Hand-over after the visit to a service company that moves and spaces container plants for nurseries. It builds and repairs its own machines and wants 40 a year of a new one: a seated-driver electric lift truck with a folding pot fork.

**The work**
- Pots stand on woven ground cover over sand, 105 mm apart both ways. They are 90 mm wide over the rim and up to 80 mm wide just below it. The rim's underside is 70 mm above the ground.
- The fork is 4 m wide open and 2 m wide folded. It lifts 600 kg, spread evenly, and at least 400 pots at a time.
- The driver picks up open, folds with the load on, drives through doors 2.4 m wide and 2.8 m high, opens and sets down. Pots must stay upright and must not slide off. Folding may take 7 s.
- Some growers have raised layers up to 2.2 m high.
- It should drive at 7 km/h and must not tear the ground cover.
- Each machine makes 25,000 laden trips a year for ten years, in wet air with fertiliser.

**What it must fit**
- The company's 48 V, 500 Ah batteries in DIN 43531 trays, 830 x 630 mm and 627 mm high, 850 kg. They are changed during the day.
- 17.6 kW of motors in all, which their electrical equipment is planned for.
- The fork must come off and hang on any ISO 2328 class 2 carriage.
- The driver's overhead guard must meet ISO 6055.
- Path slabs allow 5 t for the empty machine with its battery.

**Money and upkeep**
- The build cost should stay under 60,000 euros.
- Their own mechanics do all repairs, so wearing parts should be replaceable in a field workshop.

The designer's answer:

**What one pick asks of the fork**

Each half carries 300 kg. With about 225 kg of its own, a laden half weighs 5.2 kN. At 105 mm pitch, 4 m gives 38 lanes, 19 a half. There are 1,327 mm between the beam's front and the strip that holds the pots in, enough for 12 pots: 456 a pick.

**Folding without tipping a pot**

Wings that hinge upward would spill the load. Halves on slides would need two motions each, one over the other's frame and one sideways, on rails exposed to sand. Instead, both halves hang on opposite ends of one rotor with 553 mm arms. A swing of 154 degrees moves each half 977 mm sideways and 455 mm in height, and equal halves balance.

With only one half laden, the rotor needs 300 x 9.81 x 0.553 = 1.6 kN m. A 63 mm cylinder at 160 bar pulls 37 kN on a 90 mm gear radius, which gives 3.3 kN m.

A levelling link, 349 mm above or below the rotor, keeps each half level, but passes its dead centre on the way. There the teeth must hold the half: 5.2 kN x 0.45 m / 0.349 m = 6.7 kN at the link's end, and 6.7 x 553 / 90 = 41 kN at the pinion. So one module 6 rack turns three equal pinions, 60 mm wide, in 42CrMo4 with induction-hardened teeth. Three separate cylinders could not hold that timing and would cost more.

Rotor and links are boxes 50 mm deep with 12 mm plates, because the load hangs far ahead and twists them. They turn in greased bronze bushes. When the fork is open, a spigot on one half lies in a saddle on the other.

Opening or folding dips the lower half 668 mm below the open level. A height switch therefore allows it only with the carriage 770 mm up.

**Tines that can hardly be thicker**

Round tines of 20 mm leave lanes of 85 mm; 25 mm tines would leave 80 mm and no play for the pot. So the bar must be strong: 163.5 N at 707 mm, plus the bar's own 34 N at 700 mm and 8 N of strip at 1,345 mm, is 150 N m, or 191 MPa on 785 mm³. S355 would bear that at rest; heat-treated 42CrMo4, which yields at 750 MPa, leaves room for bumps and for 250,000 laden trips.

A weld at that place would be the weak point. Each tine therefore lies unwelded in a stirrup near the beam's front, and only the last 30 mm of its tail are welded. There the bar sees 150 / 0.085 = 1,765 N, times 15 mm, over 785 mm³: 34 MPa. The two outermost tines of each half are flat, 12 mm wide, since two of them meet in the middle.

In lanes of 85 mm, a pot 80 mm wide that touches one tine has 5 mm of room at the other, as much as its rim stands out, and could drop. Glue-lined shrink sleeves, 22 mm outside, therefore cover the round tines and narrow the lanes to 83 mm, the outer ones to 82. Steel tines of 22 mm would do the same but add 14 kg a half, and rotor plate and shaft have the least in hand; the sleeves add 1.5 kg.

**Keeping the pots on**

A notched strip lies across the tine tips on a hinged arm. Lowered, its cylinder floats, so the strip follows the tines as they bend. Arm and strip weigh about 22 kg, at most 290 N m at 1.35 m; the 32 mm cylinder lifts them by pushing, with 12.9 kN on a shortest lever of 117 mm, or 1.5 kN m. The arm turns in bought flange bearings, and arm and bracket are galvanised against fertiliser; the strip is painted.

**Reaching 2.2 m and still passing the door**

A single mast would need 2.20 m of travel, 0.45 m between rollers, 0.09 m of roller and 0.10 m of ground clearance: 2.84 m, too high for the door. A two-stage mast with chains doubles a 1,200 mm stroke. Its cylinders must push twice the 1,445 kg of carriage, fork and load, plus the 165 kg inner mast: 30 kN. Two 45 mm plungers are rated at 46 kN. Sealed rollers run in the channels.

Tilt has to hold 600 kg at 1.51 m, 8.9 kN m, and an estimated 19 kN m with fork and mast. Its two cylinders give 40 kN m. Side shift, 100 mm each way, lines the tines up with the rows; it needs an estimated 13 kN on greased polyamide liners and has 24 kN.

**Standing on ground cover**

Four 280 mm wide turf tyres carry the front. The payload's moment about the front axle is 600 kg x 1.69 m = 1,014 kg m. Two flame-cut slabs give 1,045 x 1.87 = 1,954 and the battery 850 x 1.065 = 905. That leaves 1,845 for fork and mast, which take an estimated 1,030 about the tilt pins and, since these lie 180 mm ahead of the axle, some 1,250 about the axle. Stability with the load raised, tilted forward or braking has to be worked out and tested to ISO 22915-2. Using the battery as ballast keeps the machine under 5 t.

Each wheel drive gives 520 N m, together 3.7 kN at the tyres; rolling at 4% of 50 kN takes 2 kN. Turning the rear pair on the spot takes about 17 kN x 0.7 x 35 mm = 420 N m, and the steering drive gives 480. Both drives are bought with their reducers and bearings.

**Forty a year, from plate, tube and bar**

No die or casting pattern pays at 40 a year. Frames are sawn S355 tube; carriers, links and mast plates are cut S355 plate; the chassis is S235. This asks for flat outlines and reachable seams. Bearing seats are bored after welding, so weld distortion does not reach the bushes. Pins, bosses and the rotor's shaft are turned. Alloy steel is kept for tines, pins and teeth, which serves the cost aim.

**Oil and cables over a moving mast**

One pair of hoses serves the fork, and a solenoid valve on the base switches it between folding and the strips. With the side shift's pair, that makes two over the mast, and it saves a third pair and a spool. The hoses run on polyamide pulleys at 68 mm radius; their least bend radius is 40. Cables from the battery pass a partition that keeps cell gas from the contactor.

**Building it and keeping it running**

Chassis, mast and fork are welded separately. The combs are tempered after welding and then painted, and the sleeves are shrunk on last. The carriage goes into the inner mast, the inner mast into the outer, and the mast is pinned to the chassis. Pinions are timed in a jig and dowelled; links and rotor go in with marked teeth. Halves and strips are fitted to the base, which then hangs on the carriage by two upper hooks; bolted lower hooks lock it. Hoses come last.

Bushes, liners, rollers and bearings can be changed singly. The battery leaves sideways between the guard's pillars, 1,120 mm apart. Pump and controller lift out through a floor hatch, once the steering column's cowl is off.

**Against the brief**

- 4 m open: met, 3,993 mm over the tines and 4,052 mm over the strips.
- 2 m folded: missed. It is 2,103 mm over strip and spigot, because these stand out beyond the tines and the folded halves lie 45 mm offset. The tines alone take 1,995 + 45 = 2,040 mm, so I ask the buyer whether 2,103 will do.
- Doors: met, 2,103 mm wide and 2,438 mm high at the lowest folding height.
- 600 kg: to be tested. Rotor plate and shaft have the least in hand, so the rating must not grow. Their stresses have to be worked out first.
- 400 pots: met, 456, if the bed ends with the twelfth row. In a deeper one the tips reach at least 43 mm under the thirteenth row's rims and the strip lands on it, so tips and strip must change.
- Pot size: missed for narrower pots off centre. Lanes of 83 mm, the outer ones 82, leave the widest pots 2 to 3 mm of play, and the sleeves' tops go down to 36 mm. The 3 mm between the open halves take up that play, and where the halves meet, the lanes lie 109 mm apart instead of 105, so the widest pots there are pushed aside by about 1 mm. A centred rim overlaps the sleeves by 3.5 mm a side. A pot that touches one tine keeps 5 - 3 = 2 mm of rim at the other if it is 80 mm wide, but nothing at 76 mm. How narrower pots hold, whether the widest go in, and how long the sleeves last in sand and under the strip's steel notches, is to be tested. I ask the buyer how narrow the pots get; from 76 mm down they need thicker sleeves.
- Upright, retained pots: to be tested. Laden tips sink an estimated 50 to 60 mm, which the driver corrects with back tilt.
- 2.2 m layers: met, 2,434 mm at the tine tops, about 2,350 under sagging tips.
- Folding in 7 s: met by calculation, 0.75 l at 8 l/min is 5.7 s. The strips must have floated for 3 s before it, which can run during the lift.
- 7 km/h: met, 8.0.
- Ground cover: to be tested. The rear wheels are only 140 mm wide each and will mark it first. In turns the front pairs scrub too, since one rim carries both tyres; they may have to turn singly.
- Ten years of trips in wet air: to be tested, once the fatigue of rotor, shaft and welds is worked out.
- Battery: it fits. For each change the cover with the seat has to come off, with four screws, a pin and the leads of seat and console, so the change during the day is to be tested. The battery must also rise 670 mm under the guard's roof; a lifting arm for that has yet to be chosen. 48 V and 17.6 kW: met, 2 x 4.5 + 8 + 0.6.
- ISO 2328 class 2: met on this truck, missed for "any" carriage. The hooks need one at least 860 mm wide and open behind the rotor's shaft, and another mast needs its own height switch. The hooks must move inward and the shaft must end inside the rear plate; the room beside the fold cylinder and behind the rotor's pinion has to be worked out. A clamp-on height switch comes with the fork, and a relay box that locks folding, strips and lowering as this truck's controller does. The box switches solenoid valves, which a truck with hand valves must first be given, and the strips need a spool that floats. The payload lies 1.16 m ahead of the carriage's face, so another truck's remaining capacity must be worked out. ISO 6055: openings of 130 mm against 150 allowed; the drop test is still to be done.
- 5 t: met by estimate, about 4.5 t; to be weighed.
- Field repair: met for bushes, liners, rollers, bearings and the tines' sleeves, and for pinions, since the field workshop gets a timing jig of its own; the hub's old dowel holes won't quite meet a new pinion's, so both are reamed together for the next size of dowel. Missed for a bent tine, whose comb must be tempered after welding. Screws must hold the tines' tails instead of welds, two in each flat tine since its stirrup is open at the side, their size to be worked out.
- Cost: not costed, which must be done before release. The single fold cylinder, the shared hoses and the cut-and-welded structure serve it.

Two more limits: at the lowest lift the stirrups clear the ground by only 7 mm, so the fork must go in higher, for which the rims leave 34 mm; and plants taller than about 150 mm touch the strip's bracket in the middle of the rear row, so its cheeks must be cut back.

The model that follows doesn't have the tines' screws yet, nor the hooks further in with the shorter shaft, nor the clamp-on switch with its relay box. These, the other open points above and the buyer's answers hold up its release.

design.py (build123d, millimetres) builds the pieces and their assembly, and ends with product, the parts list, where each made piece names the folder of its shop programs. Its other words: bodies: what moves as one, the first standing still; joins: how the copies of a body hold; joints: a tree, each at 0 in the pose drawn; stops: copies that meet at the end of a range; loops: pins that close a linkage; couples: gears, screws, belts and cables; rolls: how it runs on the floor; cables: drawn only; order: each copy with the way it comes from, and how far; show: about six seconds of the product at work; along: threaded on before the wire is fixed; carries: the load of its use; yearly: how many are made in a year; spec: the ratings, loads, sizes and flows of such a product; drives: what moves each axis; tools: tool points with their payload. Part 1 of 5:

FILE: design.py
"""Folding pot fork, 4 m open and 2 m folded, on a wide-wheeled greenhouse lift truck."""

from collections import namedtuple
from math import acos, asin, atan2, cos, degrees, dist, pi, radians, sin, sqrt, tan

from build123d import *


# Tube sections are (width, height, wall), flat bars (width, height). Outlines are corners (x, y) or (x, y, radius).
# Pairs of values for the fork are (upper half, lower half).

# ---- Fold: a rotor and two levelling links swing the halves past each other
SHIFTED, AXIS_Z = 70, 1450
MODULE, TEETH = 6, 30  # of the fold's gears
LINK, LINK_PITCH = 553, 18.5 * pi * MODULE  # the link pivots lie 37 teeth apart, so both links are timed alike
FOLDED, FOLD = 38, 154  # the links' slope when folded, and their swing
LINK_X, LINK_Z = LINK * cos(radians(FOLDED)), LINK * sin(radians(FOLDED))
DECK_PITCH = 2 * (LINK_Z - LINK * sin(radians(FOLDED + FOLD)))
COMB_Z = (AXIS_Z - 50, AXIS_Z - 50 - DECK_PITCH)
COMB_X = (-32, 13)  # each comb is set in its carrier's slots so that the two meet when open
COMB_Y = -100  # the front of both frames
SIDE = (1, -1)

# ---- Comb, from the middle of its underside; y = 0 is the front of the frame
TINES, TINE_PITCH, TINE_D, TINE_LEN, TINE_ROOT = 20, 105, 20, 1500, 70  # a tine's root lies under both webs of its beam
# Where it bends most, a tine lies unwelded in a stirrup under the beam's front web; its tail presses up under the rear web. Only the tail is welded,
# at 250 C, along the last 30 of both flanks. The comb is tempered at 560 C, below the bar's own temper, before it is painted.
TINE_POINT, TINE_LAND = 30, 6
EDGE_TINE, EDGE_POINT = (12, 20), 55  # two edge tines make one when the fork is open; their lanes are 1 narrower, since they give more
COMB_W = (TINES - 1) * TINE_PITCH
TINE_X = [TINE_PITCH * k - COMB_W / 2 for k in range(1, TINES - 1)]
EDGE_X = (COMB_W - EDGE_TINE[0]) / 2
TINE_BEAM, BEAM, BEAM_BACK = (120, 40, 5), (80, 40, 5), 75
BEAM_TOP = TINE_BEAM[1] + BEAM[1]
# Sleeves on the round tines, from just ahead of the beam to the point, narrow the lanes to 83; thicker steel would load the rotor more
TINE_SLEEVE_D, TINE_SLEEVE_Y = 22, BEAM_BACK - TINE_BEAM[0] - 2
TINE_SLEEVE_LEN = TINE_LEN - TINE_POINT - TINE_ROOT + TINE_SLEEVE_Y
STIRRUP_T, STIRRUP_LEG, STIRRUP_SOLE = 10, 6, 8  # the legs get a 4 mm fillet to the beam on their three free sides
STIRRUP_Y = BEAM_BACK - TINE_BEAM[0] + 2 * TINE_BEAM[2]  # just behind the beam's rounded corner
EDGE_LEG, EDGE_HEEL, EDGE_HEEL_R, EDGE_RELIEF_R = 25, 12, 8, 3  # an edge stirrup's one leg, at the beam (5 mm fillet) and at its sole
FRAME, FRAME_H, UPRIGHT_X = 70, 620, 395
FRAME_TUBE, BRACE_TUBE = (FRAME, FRAME, 5), (35, 35, 2.5)
RAIL_Z = FRAME_H - FRAME / 2
BRACE_TOP = FRAME_H - BRACE_TUBE[0] / sqrt(2)
GUSSET, GUSSET_T, GUSSET_Y = 55, 6, 2 * FRAME_TUBE[2]  # they stand just behind the uprights' rounded corners
BOLT_SLEEVE, STRIP_SLEEVE = (25, 4), (12, 1.5)  # diameter and wall; welded in where a bolt passes a tube
COMB_BOLT_Z, COMB_HOOK_X, COMB_HOOK_T = 240, 335, 40
# A hook's foot is let into the back of the top rail, so that it pulls on the edges of the top and bottom walls; it is welded all round and dressed flush.
COMB_HOOK_FOOT, COMB_HOOK_RECESS = 25, 3  # how deep it goes, and how far it stays off the carrier
PAD, FOOT, FOOT_SCREW = (210, 70, 12), (210, 80, 10), (57, 30)
SPIGOT_T, SPIGOT_Z, SPIGOT_OUT = 25, 8, 78
SADDLE_T, SADDLE_X = 12, -955
UNION, UNION_Y, UNION_Z, FERRULE = 22, 48, (445, 375), (18, 55)  # where the retainer's hoses part from the carrier's

# ---- Retainer: a hinged arm lays a notched strip on the tips of the tines
CHEEK_GAP, CHEEK_T, CHEEK_TOP = 165, 10, 660
CHEEK_GRIP, FOOT_TOP = CHEEK_GAP + 2 * CHEEK_T, BEAM_TOP + PAD[2] + FOOT[2]
EAR, STUD_X = (294, 60, 8), 118
TIE_BAR, TIE_Z = (40, 10), 503
PIVOT_Y, PIVOT_Z, SHAFT_D, SHAFT_LEN = -54, 588, 25, 157
BEARING_BOLTS, BEARING_HOLE, BEARING_FLANGE, BEARING_W, SET_SCREW_Z = 99, 16, 14, 36, 31.5  # UCFL 205
ARM_TUBE, ARM_TAIL, ARM_LEN = (45, 45, 3), 30, 1315
POST_TUBE, POST_Y, SLEEVE_LEN, CLAMP_Y = (50, 50, 2), -1400, 270, -1155
CROSS_TUBE, CROSS_LEN, STRIP_BOLT_X = (50, 30, 2), 590, (-262, -57, 57, 262)
STRIP_TUBE, STRIP_TOP, STRIP_OUT, STRIP_CUT = (50, 25, 2), 90, 1027, 42
WEB_T, WEB_LOW, NOTCH_TOP, EDGE_NOTCH_TOP = 3, -15, 7, 7
CROSS_TOP = STRIP_TOP + CROSS_TUBE[1]
CLAMP_PLACE = Pos(0, 0, CLAMP_Y - POST_Y) * Rot(0, 0, 45) * Rot(0, 90, 0)  # on the sleeve; z points out through a corner
ARM_LUG_Y, ARM_RAM_Z, ARM_LIFT = PIVOT_Y - 160, 252, 45

# ---- Carriers; heights from the underside of their comb
CARRIER_W, CARRIER_LOW, CARRIER_TOP, CARRIER_T = 1170, 200, 590, 10
CARRIER_EAR, CARRIER_WAIST, SLOT_X = 75, 430, (242, 550)
WINDOW_X, WINDOW_Z = (62, 345), (275, 500)
BACKBONE_T, BACKBONE_EYE_R, LEVER_ROOT = 25, 46, (20, 605)
BACKBONE_Y = FRAME + CARRIER_T
SPINE_WING, SPINE_WING_Z = 175, (506, 555)  # it backs the lower carrier under the nearer hook, as the lever backs the upper one
ROTOR_PIN_Z = [AXIS_Z + s * LINK_Z - z for s, z in zip(SIDE, COMB_Z)]

# ---- Links and their bearings
# Rotor and links are boxes of two plates and two webs, since a loaded half twists them. Each web runs on to its boss, and the rotor's meet on the barrel of its shaft.
LINK_T, LINK_PLATE_T, ROTOR_Y, LINK_Y, ROOT_R, EYE_R = 50, 12, 69, 171, 72, 52
LINK_GAP, LINK_WEB_T, LINK_WEB_LEN, LINK_WEB_INSET = LINK_T - 2 * LINK_PLATE_T, 6, 537, 7
# The barrel is welded to the rear plate with 10 mm fillets on both faces, the outer one ground at its toe, to the webs, and to the front plate in its bevel
BARREL_D, BARREL_LEDGE, BARREL_BEVEL, SHAFT_FILLET = 2 * (ROOT_R - LINK_WEB_INSET - LINK_WEB_T), 3, 10, 3
ROTOR_END, ROTOR_END_R, ROTOR_PAD_D = 734, 33, 80
WELD_GAP, PLATE_PLAY, SHOULDER = 0.5, 0.3, 4  # round what a jig holds in a torch-cut hole, across a laser-cut one, and the ledge that lies on the plate
PIN_D, COLLAR_D, RUNNING = 40, 60, 0.06
PIVOT_D, PIVOT_COLLAR_D, PIVOT_FILLET = 60, 76, 2
# Bushes are pressed into H7 seats that are bored after welding; each is turned wider inside by as much as the press closes it.
Bush = namedtuple("Bush", "bore d length flange_d flange press closes lead")
BUSH, ROTOR_BUSH = Bush(PIVOT_D, 68, 35, PIVOT_COLLAR_D, 4, 0.09, 0.07, PIVOT_FILLET), Bush(75, 85, 45, 100, 3, 0.09, 0.07, SHAFT_FILLET)
REAR_BUSH, MAST_BUSH = Bush(50, 58, 30, 70, 3, 0.09, 0.07, 0.5), Bush(25, 32, 12, 45, 7, 0.08, 0.06, 0.5)
BOSS_D, BOSS_LEN, END_PLAY = 84, 90, 0.4
JOURNAL = BOSS_LEN + 2 * BUSH.flange + END_PLAY
END_WASHER, END_SCREWS, END_THREAD = (60, 8), [(-10, 0), (10, 0)], 16  # two screws, so that the washer cannot turn
ROTOR_SHIM = (45, 1.5, 35)  # DIN 988; the pack is chosen at assembly, from 0 to 3, to give the rotor its end play
KEEPER_T, KEEPER_REACH = 10, 55
HUB_D, LINK_HUB_LEN, PIN_HEAD = 90, 151, (75, 6)
FRONT_BOSS, FRONT_BOSS_Y, REAR_BOSS = (110, 64), 129, (72, 33)
TEE, TEE_X, TEE_SCREW = (60, 56, 24), 150, 18
SEAT_FLATS, SEAT_PLAY = 60, 0.1  # the hexagon by which its pinion turns the rotor
SEAT_CORNERS = SEAT_FLATS + 8
SEAT_MOUTH = SEAT_CORNERS + 2 * SHAFT_FILLET  # the hub is countersunk to clear the hexagon's fillets
FRONT_NIPPLE_Z, REAR_NIPPLE_Z = 27, 17  # along the rotor's two bosses

# ---- Base of the fork, about the rotor's axis
FRONT_Y, FRONT_T, REAR_Y, REAR_T = 132, 8, 300, 10
GAP_Y, FACE_Y = FRONT_Y + FRONT_T, REAR_Y + REAR_T
SIGHT_HOLE, SIGHT_D = (275, 103), 88
HOSE_SLOT, HOSE_SLOT_SIZE = (305, -10), (150, 52)
RIB_T, RIB_H, RIB_X, RIB_Z, GUIDE_RIB_T = 10, 80, -135, 145, 20
RIB_CLEAR, RIB_WAYS = LINK_Y + LINK_T / 2 + 7, [(188, 0), (246, -85)]  # behind the links' sweep; two ways for hoses
BRACKET_T, BRACKET_BOLTS, VALVE_SCREWS = 8, [(488, 80), (488, 135)], [(518, 229), (518, 279)]
HOOK, LOWER_HOOK_T, HOOK_X, HOOK_SCREW = (60, 60, 40), 30, 400, (15, 40)
CENTRE_KEY, CENTRE_KEY_LEN = (16, 16), 45

# ---- Hubs and the rotor's shaft, between the base's plates
HUB_Y = (GAP_Y + REAR_Y) / 2
SEAT_Y = (FRONT_BOSS_Y + FRONT_BOSS[1] + 0.5, FACE_Y - REAR_BOSS[1] - 0.5)
SHAFT_Y = (ROTOR_Y - LINK_T / 2, FACE_Y + REAR_BUSH.flange + END_PLAY / 2 - ROTOR_SHIM[1])

# ---- Fold drive: one rack turns three pinions, which carries the links through their dead centre
# There the teeth alone keep a loaded half level, with 40 kN: 310 MPa at the root and 900 on the flank, so they are induction hardened. They run in open-gear grease.
# Timing: a jig holds each finished link, or the rotor, by its bores and the pinion by a ball between two teeth. The four screws, which have 0.7 degrees of room
# each way, are drawn tight, and the hub's flange is drilled and reamed through the pinion for two dowels. A marked tooth then goes into a marked gap of the rack.
PRESSURE, BACKLASH, GEAR_W, GEAR_Y = 20, 0.5, 60, 246
PITCH_R, RACK_PITCH = MODULE * TEETH / 2, pi * MODULE
GEAR_FLANGE, GEAR_BOLT_R, GEAR_DOWEL_D, GEAR_DOWEL_LEN = (150, 20), 61, 12, 80
GEAR_FRONT, ROTOR_HUB_TURN = GEAR_Y - GEAR_W / 2, 30
RACK_BAR, RACK_ENDS, RACK_GAPS = (50, GEAR_W), (-716, 396), (-38, 22)
RACK_BACK, RACK_TRAVEL, RACK_LUG_Z = PITCH_R - MODULE + RACK_BAR[0], radians(FOLD) * PITCH_R, -672
GUIDE, GUIDE_FLOOR, GUIDE_ENDS, GUIDE_SCREW_Z = (75, 28), 10, (-390, 390), range(-345, 346, 115)
SLIDE_PLAY, GUIDE_SINK = 0.4, 9.96  # the countersink's point lies this deep, and the screws' heads 1 below the floor
GUIDE_X = RACK_BACK + 0.1 + GUIDE_FLOOR

# ---- Lugs, and the headed pins that go through a pair of them
Lug = namedtuple("Lug", "width reach hole t gap")
SMALL_LUG, LUG, LONG_LUG = Lug(40, 33, 16, 8, 26), Lug(60, 60, 25, 12, 40), Lug(70, 120, 25, 12, GEAR_W)  # the long ones lap the rack's sides
Clip = namedtuple("Clip", "groove_d groove_w t d")
CLIPS = {16: Clip(15.2, 1.1, 1, 20), 25: Clip(23.9, 1.3, 1.2, 31), 40: Clip(37.5, 1.85, 1.75, 46.5)}  # DIN 471
CLIP_PLAY, PIN_END, CLEVIS_HEAD = 0.6, 4, 5
FOLD_RAM_X = GUIDE_X + GUIDE_RIB_T + LUG.reach

# ---- Side shifter, about the middle of its face: ISO 2328 class 2
CARRIAGE_H, LIP, LIP_H, LIP_SLOPE, NOTCH_W = 407, 16, 13, 20, 17
CARRIAGE_Z, SHIFT, HOOK_THROAT = AXIS_Z + 6.5, 100, LIP + 0.5
LIP_ROOT, HOOK_MOUTH = LIP + LIP_H * tan(radians(LIP_SLOPE)), HOOK_THROAT + (LIP_H - 1) * tan(radians(LIP_SLOPE))
UPPER_HOOK_Z, LOWER_HOOK_Z = CARRIAGE_Z - AXIS_Z + CARRIAGE_H / 2, CARRIAGE_Z - AXIS_Z - CARRIAGE_H / 2 - 1.5
HOOK_SCREWS = [(s * HOOK_X + t * HOOK_SCREW[0], LOWER_HOOK_Z + LIP_H - 1 - HOOK_SCREW[1]) for s in SIDE for t in SIDE]
TRACK, TRACK_LEN, TRACK_GROOVE = (70, 75), 880, (18, 28)
NOTCH_X = (0, *(s * x for s in SIDE for x in (160, 225, 290)))
BEARING_BAR, LOWER_BAR, BAR_LEN = (25, 110), (25, 70), 680  # bright drawn; the upper one pulls on its welds with 36 kN
LINER, LINER_WALL, DOWEL_X = (35, 30), 5, (-290, -100, 100, 290)
LINER_GROOVE, LINER_GROOVE_X, LINER_GROOVE_LEN, TRACK_NIPPLE_X = (6, 1.5), (-240, -160, 160, 240), 20, 110  # grease goes along the liner's back and down its flanks
DOWEL_D, DOWEL_DROP = 10, 12  # below the edge of the bearing bar
LINER_Y = FACE_Y + TRACK_GROOVE[0] + SLIDE_PLAY + LINER[0] / 2
LINER_TOP = CARRIAGE_H / 2 - TRACK[1] + TRACK_GROOVE[1] - SLIDE_PLAY
LOWER_PLAY = 4  # the frame hangs on the upper liner; the lower one only guides, and this takes up what the weldments stray
LINER_TOPS = (LINER_TOP, LINER_TOP + 2 * SLIDE_PLAY - LOWER_PLAY)
BAR_LOW = [top - LINER_WALL - section[1] for top, section in zip(LINER_TOPS, (BEARING_BAR, LOWER_BAR))]
SHIFT_PLATE_T, SHIFT_PLATE_Y, SHIFT_WINDOW = 12, FACE_Y + 2, (680, 200)  # the plate's seams on the face side are dressed flush
SHIFT_RAM_Y, SHIFT_RAM_Z, SHIFT_LUG_X = SHIFT_PLATE_Y + SHIFT_PLATE_T + SMALL_LUG.reach, -36, 380
SHIFT_LUG_FOOT, SHIFT_LUG_LAP, SHIFT_LUG_TOE = 70, 50, 8  # the cylinder pushes across its lugs, so they are flared, or lap the cheek
CHEEK_PLATE_T, CARRIAGE_ROLLER_Z, ANCHOR_BAR, ANCHOR_BAR_Z = 20, (-300, 150), (60, 20), -200

# ---- Mast
CHANNEL, MAST_LEN, MAST_Y, MAST_LOW = (120, 55, 15), 1950, 460, 100
MAST_BACK, INNER_X, MAST_TOP = MAST_Y + CHANNEL[0] / 2, 258, 2508
ROLLER, ROLLER_HUB, ROLLER_REACH, STUD_BASE = (89.4, 35.5), 28, 48, 8
ROLLER_SHIM = (50, 1, PIN_D + 0.1)  # DIN 988; it keeps the roller's outer ring off the stud's foot
THRUST_PAD_D, THRUST_SPIGOT, THRUST_PLAY = 36, (12, 14), 0.3  # a pad in each stud's end bears on the channel's web: 6.5 kN, 6 MPa, with one half loaded
OUTER_X = INNER_X + ROLLER_REACH + CHANNEL[2]
CARRIAGE_X = INNER_X - CHANNEL[2] - ROLLER_REACH
INNER_LOW, INNER_ROLLER_Z = MAST_TOP - MAST_LEN, (70, 570)
RAISED, LIFT_STROKE = 455, 1200  # the inner mast; the carriage goes twice as far
CROWN_BAR, INNER_TIE, HEAD, HEAD_Z, MAST_GUSSET_T = (15, 65), (15, 100), (2 * INNER_X, 135, 40), 2458, 10
SHEAVE_X, SHEAVE_Y, SHEAVE_Z, CHAIN_R, CHAIN_D, HOSE_D = 216, MAST_BACK + MAST_GUSSET_T, 2364, 70, 18, 14
SHEAVE_D, SHEAVE_W, SHEAVE_RIM, SHEAVE_HUB, CHAIN_ROLLER_W, BEAD_ROOM, SHEAVE_SPIGOT = 152, 62, 4, 53, 26, 9, 36
CHAIN_X, CHAIN_Y, HOSE_Y = (SHEAVE_X - CHAIN_R, SHEAVE_X + CHAIN_R), SHEAVE_Y + 14, SHEAVE_Y + 43.5
HOSE_R, LEAD_D, LEAD_OFF = CHAIN_R - 2, 6, 7.5  # the diverter's lead lies in the valley between two hoses, and under them on the pulley
TIE_T, TIE_ZS, TIE_W, TIE_BACK, TIE_HOSE_X = 20, (890, 1430), 740, 680, 332
MAST_TIE_T, TIE_BRIDGE = 30, 715  # the ties keep the mast from swaying when only one half is loaded; between the tilt cylinders they reach so far back
TIE_WAY_D, TIE_GUSSET_T, ANCHOR_SHANK, ANCHOR_TAKE_UP = 46, 10, 80, 20
RAM_X, RAM_Y, RAM_D, PLUNGER_D, RAM_LEN = 230, 618, 60, 45, 1380
RAM_FLOOR, RAM_PISTON, ANCHOR_BAR_Y = 40, 40, MAST_BACK - 2 - ANCHOR_BAR[0] / 2
ANCHOR_SCREWS = [(s * 110, ANCHOR_BAR_Y - 8) for s in SIDE]
TILT_Y, TILT_Z, TILT, MAST_FOOT_T = 660, 230, (-10, 5), 25
MAST_FOOT_X, TILT_RAM_X, TILT_LUG_Y = OUTER_X - CHANNEL[1] / 2, 305, (1060, 640)
TILT_PAD, FOOT_CROWN = (112, 110, 25), 38
FOLD_HEIGHT, HEIGHT_SWITCH, SWITCH_AT, SWITCH_TAB = 385, 40, (230, MAST_BACK + 40), (106, 60, 8)  # the inner mast's rise at which it uncovers the switch

# ---- Truck
AXLE_Y, TYRE, RIM_D, WHEEL_X, REAR_AXLE_Y, REAR_TYRE = 840, (560, 280), 273, (410, 980), 2650, (400, 140)
HALF_W, PLATE_T, FLOOR_Z, FLOOR_T = 360, 20, 140, 12
NOSE_Y, BULKHEAD_Y, BAY_Y, BAY_EDGE = TILT_Y + LUG.reach, 2330, 1480, HALF_W + 8
DECK_Z, DECK_T, FENDER_X, FENDER_Y = 600, 10, (394, 1000), (760, 1680)
DECK_TOP, BOARD_TOP, FLOOR_TOP = DECK_Z + DECK_T, DECK_Z + 2 * DECK_T, FLOOR_Z + FLOOR_T
OUTRIGGER_T, OUTRIGGER_Y = 10, (1140, 1640)
TAIL_Z, TAIL_T, SLAB_T, SLAB_BOLT_X = 535, 25, 100, 280
MOTOR_D, DRIVE_BOLT_R, DRIVE_FLANGE, WHEEL_BOLT_R, HUB_FACE = 190, 118, 15, 62, 202
STEER_D, STEER_BOLT_R, STEER_FACE, POST_BOLT = 164, 103, 498, (52, 34)
KING_PLATE, KING_POST_T, AXLE_D, REAR_HUB = (160, 15), 40, 50, (45, 140)
PILLAR_TUBE, PILLAR_X, PILLAR_Y, GUARD_FOOT, GUARD_SCREW = (60, 60, 3), 515, (1110, 2290), (130, 80, 10), 48
GUARD_TIE_Z, GUARD_WING, GUARD_BRACKET_Y = 2140, 600, PILLAR_Y[1] - 30  # a bracket stands under each rear foot
ROOF_TUBE, ROOF_Z, ROOF_SLAT, SLAT_X = (60, 50, 3), 2170, (10, 45), range(-350, 351, 140)  # openings of 130; ISO 6055 allows 150
HANDLE_D, HANDLE_Z, HANDLE_OUT, HANDLE_R = 16, (690, 990), 50, 25
LAMP, LAMP_TAB = (-418, 2048), (40, 130, 8)
FENDER_TUBE, FENDER_RAIL_Y, FENDER_POST_H, FENDER_POST_X = (25, 25, 2), 850, 60, (410, 695, 984)
FENDER_SCREW_X, HOOD_SCREW_Y, SKIRT_SCREW_Z = (440, 697, 954), 790, 380
SKIRT_T, SKIRT_Z, SKIRT_BAR = 6, (143, 405), (25, 4)
COVER_Y, COVER_TOP, COVER_OPEN, COVER_GRIP_AT = (BAY_Y - 10, BULKHEAD_Y), 815, 65, (320, 1500)
HINGE_X, HINGE_W, HINGE_R, HINGE_T, HINGE_SCREW_X, HINGE_LEAVES = 250, 80, 8, 4, 25, (38, 65)  # each leaf's screws lie so far from the pin
HINGE_Y, HINGE_Z = BULKHEAD_Y + PLATE_T + HINGE_R, COVER_TOP + HINGE_R
STRUT_FOOT_AT, STRUT_HOLE, STRUT_EYE_Y, STRUT_D, LATCH_AT, LATCH_POST = (1850, 330), 16.5, 2050, 18, (462, 1560), 14
HEEL_T, COWL_W, COWL_Y, COWL_TOP = 6, 480, 1040, 1000  # the footwell is 420 long
COWL_SCREW = [(x, COWL_Y + 35) for x in (-195, -65, 65, 195)]
HATCH_Y, HATCH, FOOTBOARD, FOOTBOARD_SCREW = 1291, (620, 310), (680, 346), (326, 110)
PARTITION_Y, PARTITION_T, PARTITION_WAYS = 1460, 6, [(336, z) for z in (560, 515, 470, 425)]
STEP_AT = (-930, 1390)
COVER_VENT, VENT_PITCH, VENT_Z = 25, 80, 778
BATTERY, BATTERY_Y, BATTERY_STOP, BATTERY_PLAY = (630, 830, 627), 1905, (15, 40), 3  # DIN 43531 tray
BATTERY_PLUG = (152, -290, 640)  # its middle, and the height of its top
PUMP_AT, CONTROLLER_AT, CONTROLLER, UNIT_SCREW = (-105, HATCH_Y), (215, HATCH_Y), (110, 260, 330), (55, 110)
TANK, UNIT_FOOT_T = (400, 290, 260), 15  # 25 litres of oil, of which the cylinders draw 4.6
SEAT_AT, SEAT_SCREW, CONSOLE_AT = (0, 1710), (130, 140), (-315, 1620)
COLUMN_AT, STOP_AT, HORN_AT, PEDAL_AT, BRAKE_AT = (0, COWL_Y + 65), (170, COWL_Y + 110), (-170, COWL_Y + 110), (-150, 1185), (0, 1185)
COLUMN_LEAN, COLUMN_LEN, CONTROL_SCREW, PEDAL_SCREW_Y = 35, 290, 35, 35
COLUMN_TOP = Pos(0, 0, 30) * Rot(-COLUMN_LEAN, 0, 0) * Pos(0, 0, COLUMN_LEN)
SIDE_X, TAIL_Y, TAIL_TOP = HALF_W + PLATE_T, BULKHEAD_Y + PLATE_T, TAIL_Z + TAIL_T
AXLE_Z, REAR_AXLE_Z, FENDER_MID, COVER_MID = TYRE[0] / 2, REAR_TYRE[0] / 2, sum(FENDER_X) / 2, sum(COVER_Y) / 2
PILLAR_LOW, ROOF_LEN = DECK_TOP + GUARD_FOOT[2], PILLAR_Y[1] - PILLAR_Y[0] + ROOF_TUBE[0] + 20

# ---- Ways for hoses and cables through the deck, the nose plate and the bulkhead
CABLE_HOLE, TILT_HOSE_WAY, DECK_WAY_D = (215, 1180), (200, 925), 70  # the tilt hoses rise ahead of the cowl, which shields the driver
HOSE_WAY, HOSE_WAY_SIZE, MAST_HOSE_WAY, NOSE_WAY_D, STEER_WAY, STEER_WAY_D = (0, 480), (260, 90), (310, 520), 60, (0, 787), 28
CLIP_H, CLIP_W, CLIP_TAB, CLIP_REACH, CLIP_BAR, CLIP_BAR_LEN = 24, 16, 4, 30, (30, 8), 130  # hose clips, and the bars that carry some of them
SOCKETS = {"plus": (28, 55, 26), "minus": (28, 105, 26), "steering": (-28, 105, 22), "console": (-28, 62, 15), "seat": (-28, 22, 15), "lamp": (-28, -18, 15), "height": (28, 10, 15),
           "column": (-28, -58, 15), "stop": (28, -30, 15), "horn": (28, -70, 15), "pedal": (-28, -98, 15), "brake": (28, -110, 15)}  # keyed, on the controller's top: x, y, diameter
DECK_WAYS = [(s * TILT_HOSE_WAY[0], TILT_HOSE_WAY[1]) for s in SIDE]

# ---- Folded sheets: the line of one face, the thickness to its left, the inner radius and the width
Fold = namedtuple("Fold", "line t radius width")
HOOD = Fold([(502, 350), (502, DECK_TOP), (825, DECK_TOP)], 2, 200, FENDER_X[1] - FENDER_X[0])
COVER = Fold([(-445, DECK_TOP), (-382, DECK_TOP), (-382, COVER_TOP - 4), (382, COVER_TOP - 4), (382, DECK_TOP), (445, DECK_TOP)], 4, 5, COVER_Y[1] - COVER_Y[0])
COWL = Fold([(COWL_Y + 60, DECK_TOP + 6), (COWL_Y, DECK_TOP + 6), (COWL_Y, COWL_TOP - 6), (COWL_Y + 170, COWL_TOP - 6)], 6, 8, COWL_W)
STEP = Fold([(-170, 0), (-170, -250), (170, -250), (170, 0)], 6, 8, 120)

# ---- Hydraulic cylinders, all at 160 bar; closed is the length from eye to eye, neck from the barrel's mouth to the rod's eye
Ram = namedtuple("Ram", "bore rod stroke closed neck pin base_w eye_w")
FOLD_RAM = Ram(63, 32, RACK_TRAVEL, 430, 50, LUG.hole, LUG.gap - 1, LONG_LUG.gap - 1)
ARM_RAM = Ram(32, 20, 130, 310, 41, SMALL_LUG.hole, CHEEK_GAP - 1, SMALL_LUG.gap - 1)  # on empty tines it is 13 short of closed: the strip can follow them 100 down
SHIFT_RAM = Ram(50, 25, 2 * SHIFT, SHIFT_LUG_X - SHIFT + CARRIAGE_X - CHEEK_PLATE_T / 2, 41, SMALL_LUG.hole, SMALL_LUG.gap - 1, SMALL_LUG.gap - 1)
TILT_RAM = Ram(63, 36, 161, 400, 80, LUG.hole, LUG.gap - 1, LUG.gap - 1)
STRUT = Ram(14, 8, 350, 475, 25, SMALL_LUG.hole, SMALL_LUG.gap + 2 * SMALL_LUG.t - PLATE_T - 0.5, SMALL_LUG.gap - 1)  # gas, 600 N: the cover lifts with 120 N at most, and stays up
BANJO = 17  # half the distance between a cylinder's hoses
FOLD_RAM_Z = RACK_LUG_Z + FOLD_RAM.stroke + FOLD_RAM.closed  # the rod eye is screwed in or out until the spigot lands as the cylinder closes

# ---- ISO metric fasteners: pitch, clearance hole, across flats, bolt head, nut, nylon-insert nut
# Screws in tapped holes go in with medium thread locker
Thread = namedtuple("Thread", "pitch clear flats head nut lock_nut")
M = {8: Thread(1.25, 9, 13, 5.3, 6.8, 9.2), 10: Thread(1.5, 11, 16, 6.4, 8.4, 11.4), 12: Thread(1.75, 13.5, 18, 7.5, 10.8, 14.4),
     16: Thread(2, 17.5, 24, 10, 14.8, 19.6), 20: Thread(2.5, 22, 30, 12.5, 18, 24)}
WASHERS, THIN_NUTS = {10: (20, 2, 10.5), 12: (24, 2.5, 13), 16: (30, 3, 17)}, {12: 6, 16: 8}  # ISO 7089 and ISO 4035
COUNTERSUNK = 2.24  # head diameter over thread diameter, ISO 10642
LEAD_IN = 1
NIPPLE_HOLE = (6.8, 8)  # a long way for grease has the core's size, and is tapped M8 so deep
VENT, ZINC_VENT, GREASEWAY = 6, 10, 5  # in closed tubes, for welding and for the zinc bath; between bushes


# ======== Hole patterns

def ring_of(radius, count, start=45):
    return [(radius * cos(radians(start + 360 * k / count)), radius * sin(radians(start + 360 * k / count))) for k in range(count)]


def corners_of(x, y):
    return [(-x, -y), (x, -y), (x, y), (-x, y)]


def control_screws(*places):
    return [(x + s * CONTROL_SCREW, y) for x, y in places for s in SIDE]


def gear_holes(turn=0):
    """The two dowels and the four screws between a pinion and its flange."""
    ring = ring_of(GEAR_BOLT_R, 6, turn)
    return ring[::3], ring[1:3] + ring[4:]


DRIVE_BOLTS, WHEEL_BOLTS = ring_of(DRIVE_BOLT_R, 4), ring_of(WHEEL_BOLT_R, 5, 90)
STEER_BOLTS, POST_BOLTS = ring_of(STEER_BOLT_R, 4), corners_of(*POST_BOLT)
GUARD_FEET = [(s * PILLAR_X, y) for y in PILLAR_Y for s in SIDE]
GUARD_SCREWS = [(x + s * GUARD_SCREW, y) for x, y in GUARD_FEET for s in SIDE]
HOOD_SCREWS = [(s * x, HOOD_SCREW_Y) for s in SIDE for x in FENDER_SCREW_X]
UNIT_SCREWS = [(x + u, y + v) for x, y in (PUMP_AT, CONTROLLER_AT) for u, v in corners_of(*UNIT_SCREW)[::2]]
FOOTBOARD_SCREWS = [(u, HATCH_Y + v) for u, v in corners_of(*FOOTBOARD_SCREW)]
LATCHES_AT = [(s * LATCH_AT[0], LATCH_AT[1]) for s in SIDE]
HINGE_SCREWS_X = [s * HINGE_X + t * HINGE_SCREW_X for s in SIDE for t in SIDE]
PEDAL_SCREWS = control_screws(*((x, y + PEDAL_SCREW_Y) for x, y in (PEDAL_AT, BRAKE_AT)))
SEAT_SCREWS = [(SEAT_AT[0] + u, SEAT_AT[1] + v) for u, v in corners_of(*SEAT_SCREW)]


# ======== Sketches and features that many pieces share

WAYS = {"+z": Plane.XY, "-z": Plane((0, 0, 0), (1, 0, 0), (0, 0, -1)), "-y": Plane.XZ, "+y": Plane((0, 0, 0), (-1, 0, 0), (0, 1, 0)),
        "+x": Plane.YZ, "-x": Plane((0, 0, 0), (0, -1, 0), (-1, 0, 0))}
OUT, IN = ("+x", "-x"), ("-x", "+x")  # away from and toward the middle, on the right and on the left
LOW = (Align.CENTER, Align.CENTER, Align.MIN)


def at(x=0, y=0, z=0, way="+z", turn=0):
    """A place whose z points the given way; on the four level ways its y points up."""
    return Pos(x, y, z) * Location(WAYS[way]) * Rot(0, 0, turn)


def mirrored(*corners):
    """The corners of a right half, and those of the left half after them."""
    return [*corners, *((-x, *rest) for x, *rest in reversed(corners))]


def outline(*corners):
    with BuildSketch(mode=Mode.PRIVATE) as sketch:
        Polygon(*(c[:2] for c in corners), align=None)
        for x, y, *radius in corners:
            if radius:
                fillet(sketch.vertices().sort_by_distance((x, y, 0))[0], radius[0])
    return sketch.sketch


def taper(a, a_radius, b, b_radius):
    """Two circles and the band between their common tangents."""
    way, lean = atan2(b[1] - a[1], b[0] - a[0]), acos((a_radius - b_radius) / dist(a, b))
    on_a, on_b = ([(c[0] + r * cos(way + t), c[1] + r * sin(way + t)) for t in (lean, middle, -lean)] for c, r, middle in ((a, a_radius, pi), (b, b_radius, 0)))
    with BuildSketch(mode=Mode.PRIVATE) as sketch:
        with BuildLine():
            ThreePointArc(*on_a)
            Line(on_a[2], on_b[2])
            ThreePointArc(*on_b)
            Line(on_b[0], on_a[0])
        make_face()
    return sketch.sketch


def stock(section):
    """The section of a round bar (one size), a flat bar (two) or a hollow section (three)."""
    with BuildSketch(mode=Mode.PRIVATE) as sketch:
        if isinstance(section, (int, float)):
            Circle(section / 2)
        elif len(section) == 2:
            Rectangle(*section)
        else:
            w, h, wall = section
            RectangleRounded(w, h, 2 * wall)
            RectangleRounded(w - 2 * wall, h - 2 * wall, wall, mode=Mode.SUBTRACT)
    return sketch.sketch


def saw_cut(section, z0, z1, start=0, end=0):
    """Adds a length of stock from z0 to z1 on its axis; a mitre sets the cut higher at +x by its tangent."""
    over = 100 if start or end else 0
    extrude(stock(section).moved(Pos(0, 0, z0 - over)), amount=z1 - z0 + 2 * over)
    if over:
        split(bisect_by=Plane((0, 0, z0), z_dir=(-tan(radians(start)), 0, 1)), keep=Keep.TOP)
        split(bisect_by=Plane((0, 0, z1), z_dir=(-tan(radians(end)), 0, 1)), keep=Keep.BOTTOM)


def revolved(*corners, mode=Mode.ADD):
    """Adds the body of corners (radius, z) turned about z."""
    revolve(Plane.XZ * outline(*corners), Axis.Z, mode=mode)


def stepped(*steps, bore=0, z=0):
    """Adds a shaft or sleeve of steps (diameter, length) along z, with a lead-in at each end, inside and out."""
    c, corners = LEAD_IN, []
    low = z
    for d, length in steps:
        corners += [(d / 2, z), (d / 2, z + length)]
        z += length
    first, last = corners[0][0], corners[-1][0]
    inside = [(bore / 2 + c, z), (bore / 2, z - c), (bore / 2, low + c), (bore / 2 + c, low)] if bore else [(0, z), (0, low)]
    revolved((first - c, low), (first, low + c), *corners[1:-1], (last, z - c), (last - c, z), *inside)


def holes(d, *places, depth=None):
    """Holes along z of each place (x, y) or location: right through, or as deep as given from there on down."""
    with Locations(*places):
        if depth:
            Cylinder(d / 2, depth, align=(Align.CENTER, Align.CENTER, Align.MAX), mode=Mode.SUBTRACT)
        else:
            Hole(d / 2)


def end_threads(z):
    """Two tapped holes down from the end of a pin at z, each with its core hole and drill point below it."""
    core, floor = (8 - M[8].pitch + 0.05) / 2, z - END_THREAD - 3 * M[8].pitch
    for x, y in END_SCREWS:
        section = outline((0, z), (4, z), (4, z - END_THREAD), (core, z - END_THREAD), (core, floor), (0, floor - core * tan(radians(31))))
        revolve(Pos(x, y) * (Plane.XZ * section), Axis((x, y, 0), (0, 0, 1)), mode=Mode.SUBTRACT)


def countersunk(d, *places):
    with Locations(*places):
        CounterSinkHole(M[d].clear / 2, COUNTERSUNK * d / 2, counter_sink_angle=90)


def block(x, y, z, radius=0):
    """Adds a box over the three ranges, with its upright edges rounded."""
    extrude(outline(*((u, v, radius) if radius else (u, v) for u, v in ((x[0], y[0]), (x[1], y[0]), (x[1], y[1]), (x[0], y[1])))).moved(Pos(0, 0, z[0])), amount=z[1] - z[0])


def folded_section(fold):
    """The section of a sheet with square bends."""
    ways = [Vector(b[0] - a[0], b[1] - a[1]).normalized() for a, b in zip(fold.line, fold.line[1:])]
    near, far = [], []
    for k, point in enumerate(fold.line):
        beside = ways[max(k - 1, 0):k + 1]
        other = Vector(point) + sum((Vector(-w.Y, w.X) * fold.t for w in beside), Vector())
        radii = [(), ()]
        if len(beside) == 2:
            radii = [(fold.radius + fold.t,), (fold.radius,)][::1 if beside[0].cross(beside[1]).Z > 0 else -1]
        near.append((*point, *radii[0]))
        far.append((other.X, other.Y, *radii[1]))
    return outline(*near, *reversed(far))


def bar(section, length):
    """A plain length of stock, about its middle."""
    with BuildPart() as p:
        saw_cut(section, -length / 2, length / 2)
    return p.part


# ======== Comb

def make_tine():
    with BuildPart() as p:
        saw_cut(TINE_D, 0, TINE_LEN)
        with BuildSketch(Plane.XZ):
            for s in SIDE:
                Polygon((s * TINE_LAND / 2, TINE_LEN), (s * TINE_D / 2, TINE_LEN - TINE_POINT), (s * TINE_D / 2, TINE_LEN), align=None)
        extrude(amount=TINE_D, both=True, mode=Mode.SUBTRACT)
    return p.part


def make_edge_tine():
    with BuildPart() as p:
        saw_cut(EDGE_TINE, 0, TINE_LEN - EDGE_TINE[0] / 2 * tan(radians(EDGE_POINT)), end=EDGE_POINT)
    return p.part


def make_tine_sleeve():
    """Along z from the beam; its front end is slanted, so that no pot catches on it."""
    r, outer = TINE_D / 2, TINE_SLEEVE_D / 2
    with BuildPart() as p:
        revolved((r, 0), (outer, 0), (outer, TINE_SLEEVE_LEN - 8), (r + 0.2, TINE_SLEEVE_LEN), (r, TINE_SLEEVE_LEN))
    return p.part


def make_stirrup():
    """Hangs below y = 0. It is welded while held hard against its tine; legs that would keep it off the tine are dressed first."""
    seat = TINE_D + PLATE_PLAY
    with BuildPart() as p:
        with BuildSketch():
            SlotOverall(2 * (TINE_D + STIRRUP_SOLE), seat + 2 * STIRRUP_LEG, rotation=90)
            SlotOverall(2 * TINE_D, seat, rotation=90, mode=Mode.SUBTRACT)
            split(bisect_by=Plane.XZ)
        extrude(amount=STIRRUP_T)
    return p.part


def make_edge_stirrup():
    """Open toward the comb's end at x = 0, where the other half comes to lie; a relief clears the tine's corner."""
    flank, seat = EDGE_TINE[0] + PLATE_PLAY, -EDGE_TINE[1]
    sole = seat - STIRRUP_SOLE
    with BuildPart() as p:
        with BuildSketch():
            add(outline((0, seat), (0, sole, 3), (flank + EDGE_HEEL, sole, EDGE_HEEL_R), (flank + EDGE_LEG, 0), (flank, 0), (flank, seat)))
            with Locations((flank, seat + EDGE_RELIEF_R)):
                Circle(EDGE_RELIEF_R, mode=Mode.SUBTRACT)
        extrude(amount=STIRRUP_T)
    return p.part


def make_tine_beam():
    return bar(TINE_BEAM, COMB_W)


def make_beam():
    with BuildPart() as p:
        saw_cut(BEAM, -COMB_W / 2, COMB_W / 2)
        holes(M[10].clear, *(at(FOOT_SCREW[1] - BEAM_BACK + BEAM[0] / 2, BEAM[1] / 2, s * FOOT_SCREW[0], "+y") for s in SIDE), depth=2 * BEAM[2])  # under the pad's threads
    return p.part


def make_upright():
    with BuildPart() as p:
        saw_cut(FRAME_TUBE, 0, RAIL_Z - BEAM_TOP, end=45)
        holes(BOLT_SLEEVE[0], at(0, 0, COMB_BOLT_Z - BEAM_TOP, "-y"))
    return p.part


def spacer(tube, length):
    with BuildPart() as p:
        Cylinder(tube[0] / 2, length, align=LOW)
        holes(tube[0] - 2 * tube[1], (0, 0))
    return p.part


def make_bolt_sleeve():
    return spacer(BOLT_SLEEVE, FRAME)


def make_top_rail():
    with BuildPart() as p:
        saw_cut(FRAME_TUBE, -UPRIGHT_X, UPRIGHT_X, start=-45, end=45)
        with Locations(*((0, (COMB_HOOK_FOOT - FRAME) / 2, s * COMB_HOOK_X) for s in SIDE)):  # notches for the hooks
            Box(FRAME, COMB_HOOK_FOOT, COMB_HOOK_T + 2 * WELD_GAP, mode=Mode.SUBTRACT)
    return p.part


def make_brace():
    with BuildPart() as p:
        saw_cut(BRACE_TUBE, 0, (BRACE_TOP - BEAM_TOP) * sqrt(2), start=-45, end=45)
        holes(VENT, at(-BRACE_TUBE[0] / 2, 0, 80, "-x"), depth=2 * BRACE_TUBE[2])
    return p.part


def make_gusset():
    with BuildPart() as p:
        extrude(outline((6, 0), (GUSSET, 0), (GUSSET, 3), (3, GUSSET), (0, GUSSET), (0, 6)), amount=GUSSET_T)
    return p.part


def make_comb_hook():
    """Hangs the comb on the top edge of its carrier; a relief clears the edge's corner."""
    throat, top = CARRIER_T + 0.5, FRAME_H - CARRIER_TOP
    with BuildPart() as p:
        extrude(outline((-COMB_HOOK_FOOT, top - FRAME), (-COMB_HOOK_RECESS, top - FRAME, 7), (-COMB_HOOK_RECESS, 0, COMB_HOOK_RECESS), (throat - 4.5, 0), (throat - 4.5, 3, 2), (throat, 3, 2),
                        (throat, -20), (throat + 4, -25), (throat + 16, -25, 4), (throat + 16, top, 15), (-COMB_HOOK_FOOT, top)), amount=COMB_HOOK_T)
    return p.part


def make_comb_pad():
    with BuildPart() as p:
        with BuildSketch():
            RectangleRounded(*PAD[:2], 5)
        extrude(amount=PAD[2])
        holes(10, *((s * FOOT_SCREW[0], FOOT_SCREW[1] - FRAME / 2) for s in SIDE))
    return p.part


def make_spigot():
    """Stands out from the upper comb's inner end and lands in the lower comb's saddle."""
    with BuildPart() as p:
        extrude(outline((-130, 0), (-20, 0), (-10, 5), (SPIGOT_OUT, 5, 6), (SPIGOT_OUT, 30, 6), (-130, 30, 10)), amount=SPIGOT_T)
    return p.part


def make_saddle():
    seat = SPIGOT_Z - 0.2
    with BuildPart() as p:
        extrude(outline((0, -12), (48, -12, 10), (48, 45, 3), (39, 45), (32, 30), (32, seat), (3, seat), (3, 30), (0, 34)), amount=SADDLE_T)
    return p.part


# ======== Retainer

def make_cheek():
    """x is the comb's y, y its z."""
    back, front = -EAR[2], 2 * PIVOT_Y + EAR[2]
    with BuildPart() as p:
        extrude(outline((-10, FOOT_TOP), (60, FOOT_TOP), (60, 200, 40), (back, 480, 40), (back, CHEEK_TOP, 40), (front, CHEEK_TOP, 40), (front, 215, 40)), amount=CHEEK_T)
        holes(M[12].clear, *((PIVOT_Y, PIVOT_Z + s * BEARING_BOLTS / 2) for s in SIDE))
        holes(ARM_RAM.pin, (PIVOT_Y, ARM_RAM_Z))
    return p.part


def make_cheek_foot():
    with BuildPart() as p:
        with BuildSketch():
            RectangleRounded(*FOOT[:2], 5)
        extrude(amount=FOOT[2])
        holes(13, *((s * FOOT_SCREW[0], 5) for s in SIDE))
    return p.part


def make_cheek_ear():
    with BuildPart() as p:
        with BuildSketch():
            RectangleRounded(*EAR[:2], 8)
            with Locations(*((s * STUD_X, 0) for s in SIDE)):
                SlotCenterToCenter(5, 14.5, rotation=90, mode=Mode.SUBTRACT)
        extrude(amount=EAR[2])
    return p.part


def make_cheek_tie():
    return bar(TIE_BAR, CHEEK_GAP)


def make_arm():
    with BuildPart() as p:
        saw_cut(ARM_TUBE, -ARM_TAIL, ARM_LEN - ARM_TAIL)
        holes(SHAFT_D, at(way="+x"))
    return p.part


def make_arm_shaft():
    return bar(SHAFT_D, SHAFT_LEN)


def corner_reach(section):
    """From a square tube's axis to the crown of its corner."""
    return (section[0] / 2 - 2 * section[2]) * sqrt(2) + 2 * section[2]


def make_sleeve():
    """Slides on the arm to suit the length of the tines; z runs back from the post, x points up."""
    with BuildPart() as p:
        saw_cut(POST_TUBE, 0, SLEEVE_LEN, start=-45)
        holes(M[12].clear, CLAMP_PLACE * Pos(0, 0, 40), depth=25)
    return p.part


def make_post():
    height = PIVOT_Z - CROSS_TOP
    with BuildPart() as p:
        saw_cut(POST_TUBE, 0, height, end=45)
        holes(ZINC_VENT, *(at(POST_TUBE[0] / 2, 0, z, "+x") for z in (14, height)), depth=2 * POST_TUBE[2])
    return p.part


def make_crosspiece():
    with BuildPart() as p:
        saw_cut(CROSS_TUBE, -CROSS_LEN / 2, CROSS_LEN / 2)
        holes(STRIP_SLEEVE[0], *(at(0, 0, x, "+y") for x in STRIP_BOLT_X))
    return p.part


def make_strip_tube():
    """x points up; the inner end is cut back to pass the other half."""
    w, h, wall = STRIP_TUBE
    with BuildPart() as p:
        saw_cut((h, w, wall), -STRIP_OUT, COMB_W / 2 - STRIP_CUT + h / 2, end=-45)
        holes(STRIP_SLEEVE[0], *(at(0, 0, x, "+x") for x in STRIP_BOLT_X))
    return p.part


def make_cross_spacer():
    return spacer(STRIP_SLEEVE, CROSS_TUBE[1])


def make_strip_spacer():
    return spacer(STRIP_SLEEVE, STRIP_TUBE[1])


def make_strip_web():
    inner, top = COMB_W / 2, STRIP_TOP - 4
    with BuildPart() as p:
        with BuildSketch():
            add(outline((-STRIP_OUT, WEB_LOW, 3), (inner, WEB_LOW), (inner, STRIP_TOP - STRIP_CUT), (inner - STRIP_CUT + 4, top), (-STRIP_OUT, top)))
            for peak, places in ((NOTCH_TOP, TINE_X), (EDGE_NOTCH_TOP, (-EDGE_X, EDGE_X))):
                half = peak - WEB_LOW + 2
                notch = outline((-half, WEB_LOW - 2), (half, WEB_LOW - 2), (0, peak, 4))
                with Locations(*((x, 0) for x in places)):
                    add(notch, mode=Mode.SUBTRACT)
        extrude(amount=WEB_T)
    return p.part

def lug(size):
    """Stands on y = 0."""
    r = size.width / 2
    with BuildPart() as p:
        with BuildSketch():
            with BuildLine():
                Polyline((-r, size.reach), (-r, 0), (r, 0), (r, size.reach))
                ThreePointArc((r, size.reach), (0, size.reach + r), (-r, size.reach))
            make_face()
        extrude(amount=size.t)
        holes(size.hole, (0, size.reach))
    return p.part


def make_arm_lug():
    return lug(SMALL_LUG)


def flared_lug(size, *foot, relief=None):
    """Its flanks run from the eye to the first and the last corner of its foot, which goes from -x to +x."""
    def flank(corner, s):
        way = atan2(corner[1] - size.reach, corner[0]) + s * acos(r / dist(corner, (0, size.reach)))
        return r * cos(way), size.reach + r * sin(way)

    r = size.width / 2
    left, right = flank(foot[0], -1), flank(foot[-1], 1)
    with BuildPart() as p:
        with BuildSketch():
            with BuildLine():
                Polyline(left, *foot, right)
                ThreePointArc(right, (0, size.reach + r), left)
            make_face()
            if relief:
                with Locations(relief):
                    Circle(size.t / 4, mode=Mode.SUBTRACT)
        extrude(amount=size.t)
        holes(size.hole, (0, size.reach))
    return p.part


def make_shift_lug():
    half = SHIFT_LUG_FOOT / 2
    return flared_lug(SMALL_LUG, (-half, SHIFT_LUG_TOE), (-half, 0), (half, 0), (half, SHIFT_LUG_TOE))


def make_shift_foot_lug():
    """Stands on the front edge of a carriage cheek and laps its inner face; it is welded along both, above and below."""
    face = -CHEEK_PLATE_T / 2
    return flared_lug(SMALL_LUG, (face - SHIFT_LUG_FOOT / 2, 0), (face - SHIFT_LUG_TOE, -SHIFT_LUG_LAP), (face, -SHIFT_LUG_LAP), (face, 0), (SMALL_LUG.width / 2, 0), relief=(face, 0))


def make_lug():
    return lug(LUG)


def make_long_lug():
    return lug(LONG_LUG)


def grip(size):
    return size.gap + 2 * size.t


def clevis_pin(d, across):
    """Its head bears on z = 0, and a circlip sits in the groove beyond the far lug."""
    clip, shank = CLIPS[d], d - RUNNING
    with BuildPart() as p:
        stepped((shank, PIN_END), (clip.groove_d, clip.groove_w), (shank, across + CLIP_PLAY), (d + 7, CLEVIS_HEAD), z=-across - CLIP_PLAY - clip.groove_w - PIN_END)
    return p.part


def make_clevis_pin():
    return clevis_pin(LUG.hole, grip(LUG))


def make_rack_pin():
    return clevis_pin(LONG_LUG.hole, grip(LONG_LUG))


def make_short_clevis_pin():
    return clevis_pin(SMALL_LUG.hole, grip(SMALL_LUG))


def make_long_clevis_pin():
    return clevis_pin(SMALL_LUG.hole, CHEEK_GRIP)


# ======== Carriers

def make_carrier_plate():
    """As the upper half wears it; the lower half's is turned over."""
    x, (near, far), (low, top) = CARRIER_W / 2, WINDOW_X, WINDOW_Z
    under, over = CARRIER_TOP - CARRIER_EAR, CARRIER_LOW + CARRIER_EAR
    with BuildPart() as p:
        with BuildSketch():
            add(outline(*mirrored((x, CARRIER_LOW, 20), (x, over, 20), (CARRIER_WAIST, over, 90), (CARRIER_WAIST, under, 70), (x, under, 20), (x, CARRIER_TOP, 20))))
            add(outline((near, low, 105), (far, low, 60), (far, top, 60), (near, top, 70)), mode=Mode.SUBTRACT)
            add(outline((-near, low, 30), (-near, top, 30), (-175, top, 60), (-far, 355, 40), (-far, low, 55)), mode=Mode.SUBTRACT)
            with Locations((-300, 462)):
                SlotOverall(95, 45, rotation=40, mode=Mode.SUBTRACT)
            with Locations(*((s * sum(SLOT_X) / 2, COMB_BOLT_Z) for s in SIDE)):
                SlotCenterToCenter(SLOT_X[1] - SLOT_X[0], 18, mode=Mode.SUBTRACT)
        extrude(amount=CARRIER_T)
    return p.part


def make_carrier_lever():
    """Backbone of the upper half: the rotor's pin below, the levelling link's at the tip of the lever."""
    low, tip = (LINK_X, ROTOR_PIN_Z[0]), (LINK_X, ROTOR_PIN_Z[0] + LINK_PITCH)
    with BuildPart() as p:
        with BuildSketch():
            add(taper(LEVER_ROOT, 62, tip, BACKBONE_EYE_R))
            add(outline((-30, 490, 25), (WINDOW_X[1], 490, 55), (WINDOW_X[1], 268, 30), (CARRIER_WAIST - 5, 268, 20), (CARRIER_WAIST - 5, 555, 25), (150, 555, 60), (75, 600), (-30, 600)))
            with Locations(low):
                Circle(BACKBONE_EYE_R)
        extrude(amount=BACKBONE_T)
        holes(PIN_D + 2 * WELD_GAP, low, tip)
    return p.part


def make_carrier_spine():
    """Backbone of the lower half, with both of its pins."""
    r, (low, top) = BACKBONE_EYE_R, (z - ROTOR_PIN_Z[1] for z in SPINE_WING_Z)
    with BuildPart() as p:
        with BuildSketch():
            add(taper((0, 0), r, (0, -LINK_PITCH), r))
            add(outline((0, 0), (0, -LINK_PITCH), (r, -LINK_PITCH), (r, low, 90), (SPINE_WING, low, 20), (SPINE_WING, top, 20), (r, top, 30), (r, 0)))
        extrude(amount=BACKBONE_T)
        holes(PIN_D + 2 * WELD_GAP, (0, 0), (0, -LINK_PITCH))
    return p.part


def shoulder_fillet(p, z):
    """Rounds the corner in which a journal leaves its collar."""
    fillet(p.edges().filter_by(GeomType.CIRCLE).filter_by_position(Axis.Z, z - 0.01, z + 0.01).sort_by(SortBy.RADIUS)[0], PIVOT_FILLET)


def carrier_pin(link_y):
    """Welded into a backbone, and all round its collar, which stands the carrier off from the link."""
    length = link_y + JOURNAL / 2 - COMB_Y - BACKBONE_Y
    with BuildPart() as p:
        stepped((PIN_D - RUNNING, BACKBONE_T), (PIVOT_COLLAR_D, length - JOURNAL - BACKBONE_T), (PIVOT_D - RUNNING, JOURNAL))
        shoulder_fillet(p, length - JOURNAL)
        end_threads(length)
    return p.part


def make_short_pin():
    return carrier_pin(ROTOR_Y)


def make_long_pin():
    return carrier_pin(LINK_Y)


def end_washer(d):
    with BuildPart() as p:
        stepped((d, END_WASHER[1]))
        countersunk(8, *((x, y, END_WASHER[1]) for x, y in END_SCREWS))
    return p.part


def make_end_washer():
    return end_washer(END_WASHER[0])


def make_pivot_washer():
    return end_washer(PIVOT_COLLAR_D)


def make_pin_keeper():
    """Draws a link's pin tight across both base plates and keeps it from turning."""
    with BuildPart() as p:
        extrude(taper((0, 0), PIVOT_COLLAR_D / 2, (0, -KEEPER_REACH), 15), amount=KEEPER_T)
        holes(M[8].clear, *END_SCREWS, (0, -KEEPER_REACH))
    return p.part


# ======== Links

def flanged_bush(size, grease_z=None):
    """The flange, which is the thrust washer, lies below z = 0. One that is alone in its boss has a grease hole."""
    r, outer = (size.bore + size.closes) / 2, (size.d + size.press) / 2
    with BuildPart() as p:
        revolved((r + size.lead, -size.flange), (size.flange_d / 2, -size.flange), (size.flange_d / 2, 0), (outer, 0), (outer, size.length - 1),
                 (outer - 0.5, size.length), (r + 0.5, size.length), (r, size.length - 0.5), (r, size.lead - size.flange))
        if grease_z:
            holes(GREASEWAY, at(outer, 0, grease_z, "+x"), depth=outer / 2)
    return p.part


def make_bush():
    return flanged_bush(BUSH)


def make_rotor_bush():
    return flanged_bush(ROTOR_BUSH, FRONT_NIPPLE_Z)


def make_rear_bush():
    return flanged_bush(REAR_BUSH, REAR_NIPPLE_Z)


def greaseway(radius):
    return Rot(0, 0, -70) * at(radius, 0, 0, "+x")


def make_rotor():
    """Front or rear plate of the rotor."""
    with BuildPart() as p:
        with BuildSketch():
            for s in SIDE:
                add(taper((0, 0), ROOT_R, (s * LINK, 0), EYE_R))
            SlotCenterToCenter(2 * ROTOR_END, 2 * ROTOR_END_R)
        extrude(amount=LINK_PLATE_T)
        holes(BARREL_D + PLATE_PLAY, (0, 0))
        holes(BOSS_D + PLATE_PLAY, *((s * LINK, 0) for s in SIDE))
        holes(M[10].clear, *((s * ROTOR_END, 0) for s in SIDE))
        holes(8, *((TEE_X + s * TEE_SCREW, 0) for s in SIDE))
    return p.part


def make_levelling_link():
    """Front or rear plate of a link."""
    with BuildPart() as p:
        extrude(taper((0, 0), ROOT_R, (LINK, 0), EYE_R), amount=LINK_PLATE_T)
        holes(HUB_D + PLATE_PLAY, (0, 0))
        holes(BOSS_D + PLATE_PLAY, (LINK, 0))
    return p.part


def make_link_web():
    """Closes one edge of a link, or of an arm of the rotor"""
    with BuildPart() as p:
        Box(LINK_WEB_LEN, LINK_GAP, LINK_WEB_T, align=LOW)
    return p.part


def make_link_boss():
    with BuildPart() as p:
        stepped((BOSS_D + 2 * SHOULDER, (BOSS_LEN - LINK_T) / 2), (BOSS_D, (BOSS_LEN + LINK_T) / 2), bore=BUSH.d, z=-BOSS_LEN / 2)
        holes(8, greaseway(BOSS_D / 2), depth=BOSS_D / 2)  # grease nipple, between the plates
    return p.part


def flange_holes(turn=0):
    dowels, screws = gear_holes(turn)
    holes(GEAR_DOWEL_D, *dowels)
    holes(12, *screws)


def hub_nipple():
    return at(0, GEAR_FLANGE[0] / 2, HUB_Y - GEAR_FRONT + GEAR_FLANGE[1] / 2, "+y")


def make_link_hub():
    """z points forward; its flange stands between the pinion and the link."""
    low = HUB_Y - GEAR_FRONT
    with BuildPart() as p:
        stepped((HUB_D - RUNNING, LINK_HUB_LEN / 2 + low), GEAR_FLANGE, (HUB_D, LINK_HUB_LEN / 2 - low - GEAR_FLANGE[1]), bore=BUSH.d, z=-LINK_HUB_LEN / 2)
        flange_holes()
        holes(NIPPLE_HOLE[0], hub_nipple(), depth=GEAR_FLANGE[0] / 2)
        holes(8, hub_nipple(), depth=NIPPLE_HOLE[1])
    return p.part


def make_link_pin():
    length = FACE_Y - FRONT_Y
    with BuildPart() as p:
        stepped(PIN_HEAD, (PIVOT_D - RUNNING, length), z=-PIN_HEAD[1])
        end_threads(length)
    return p.part
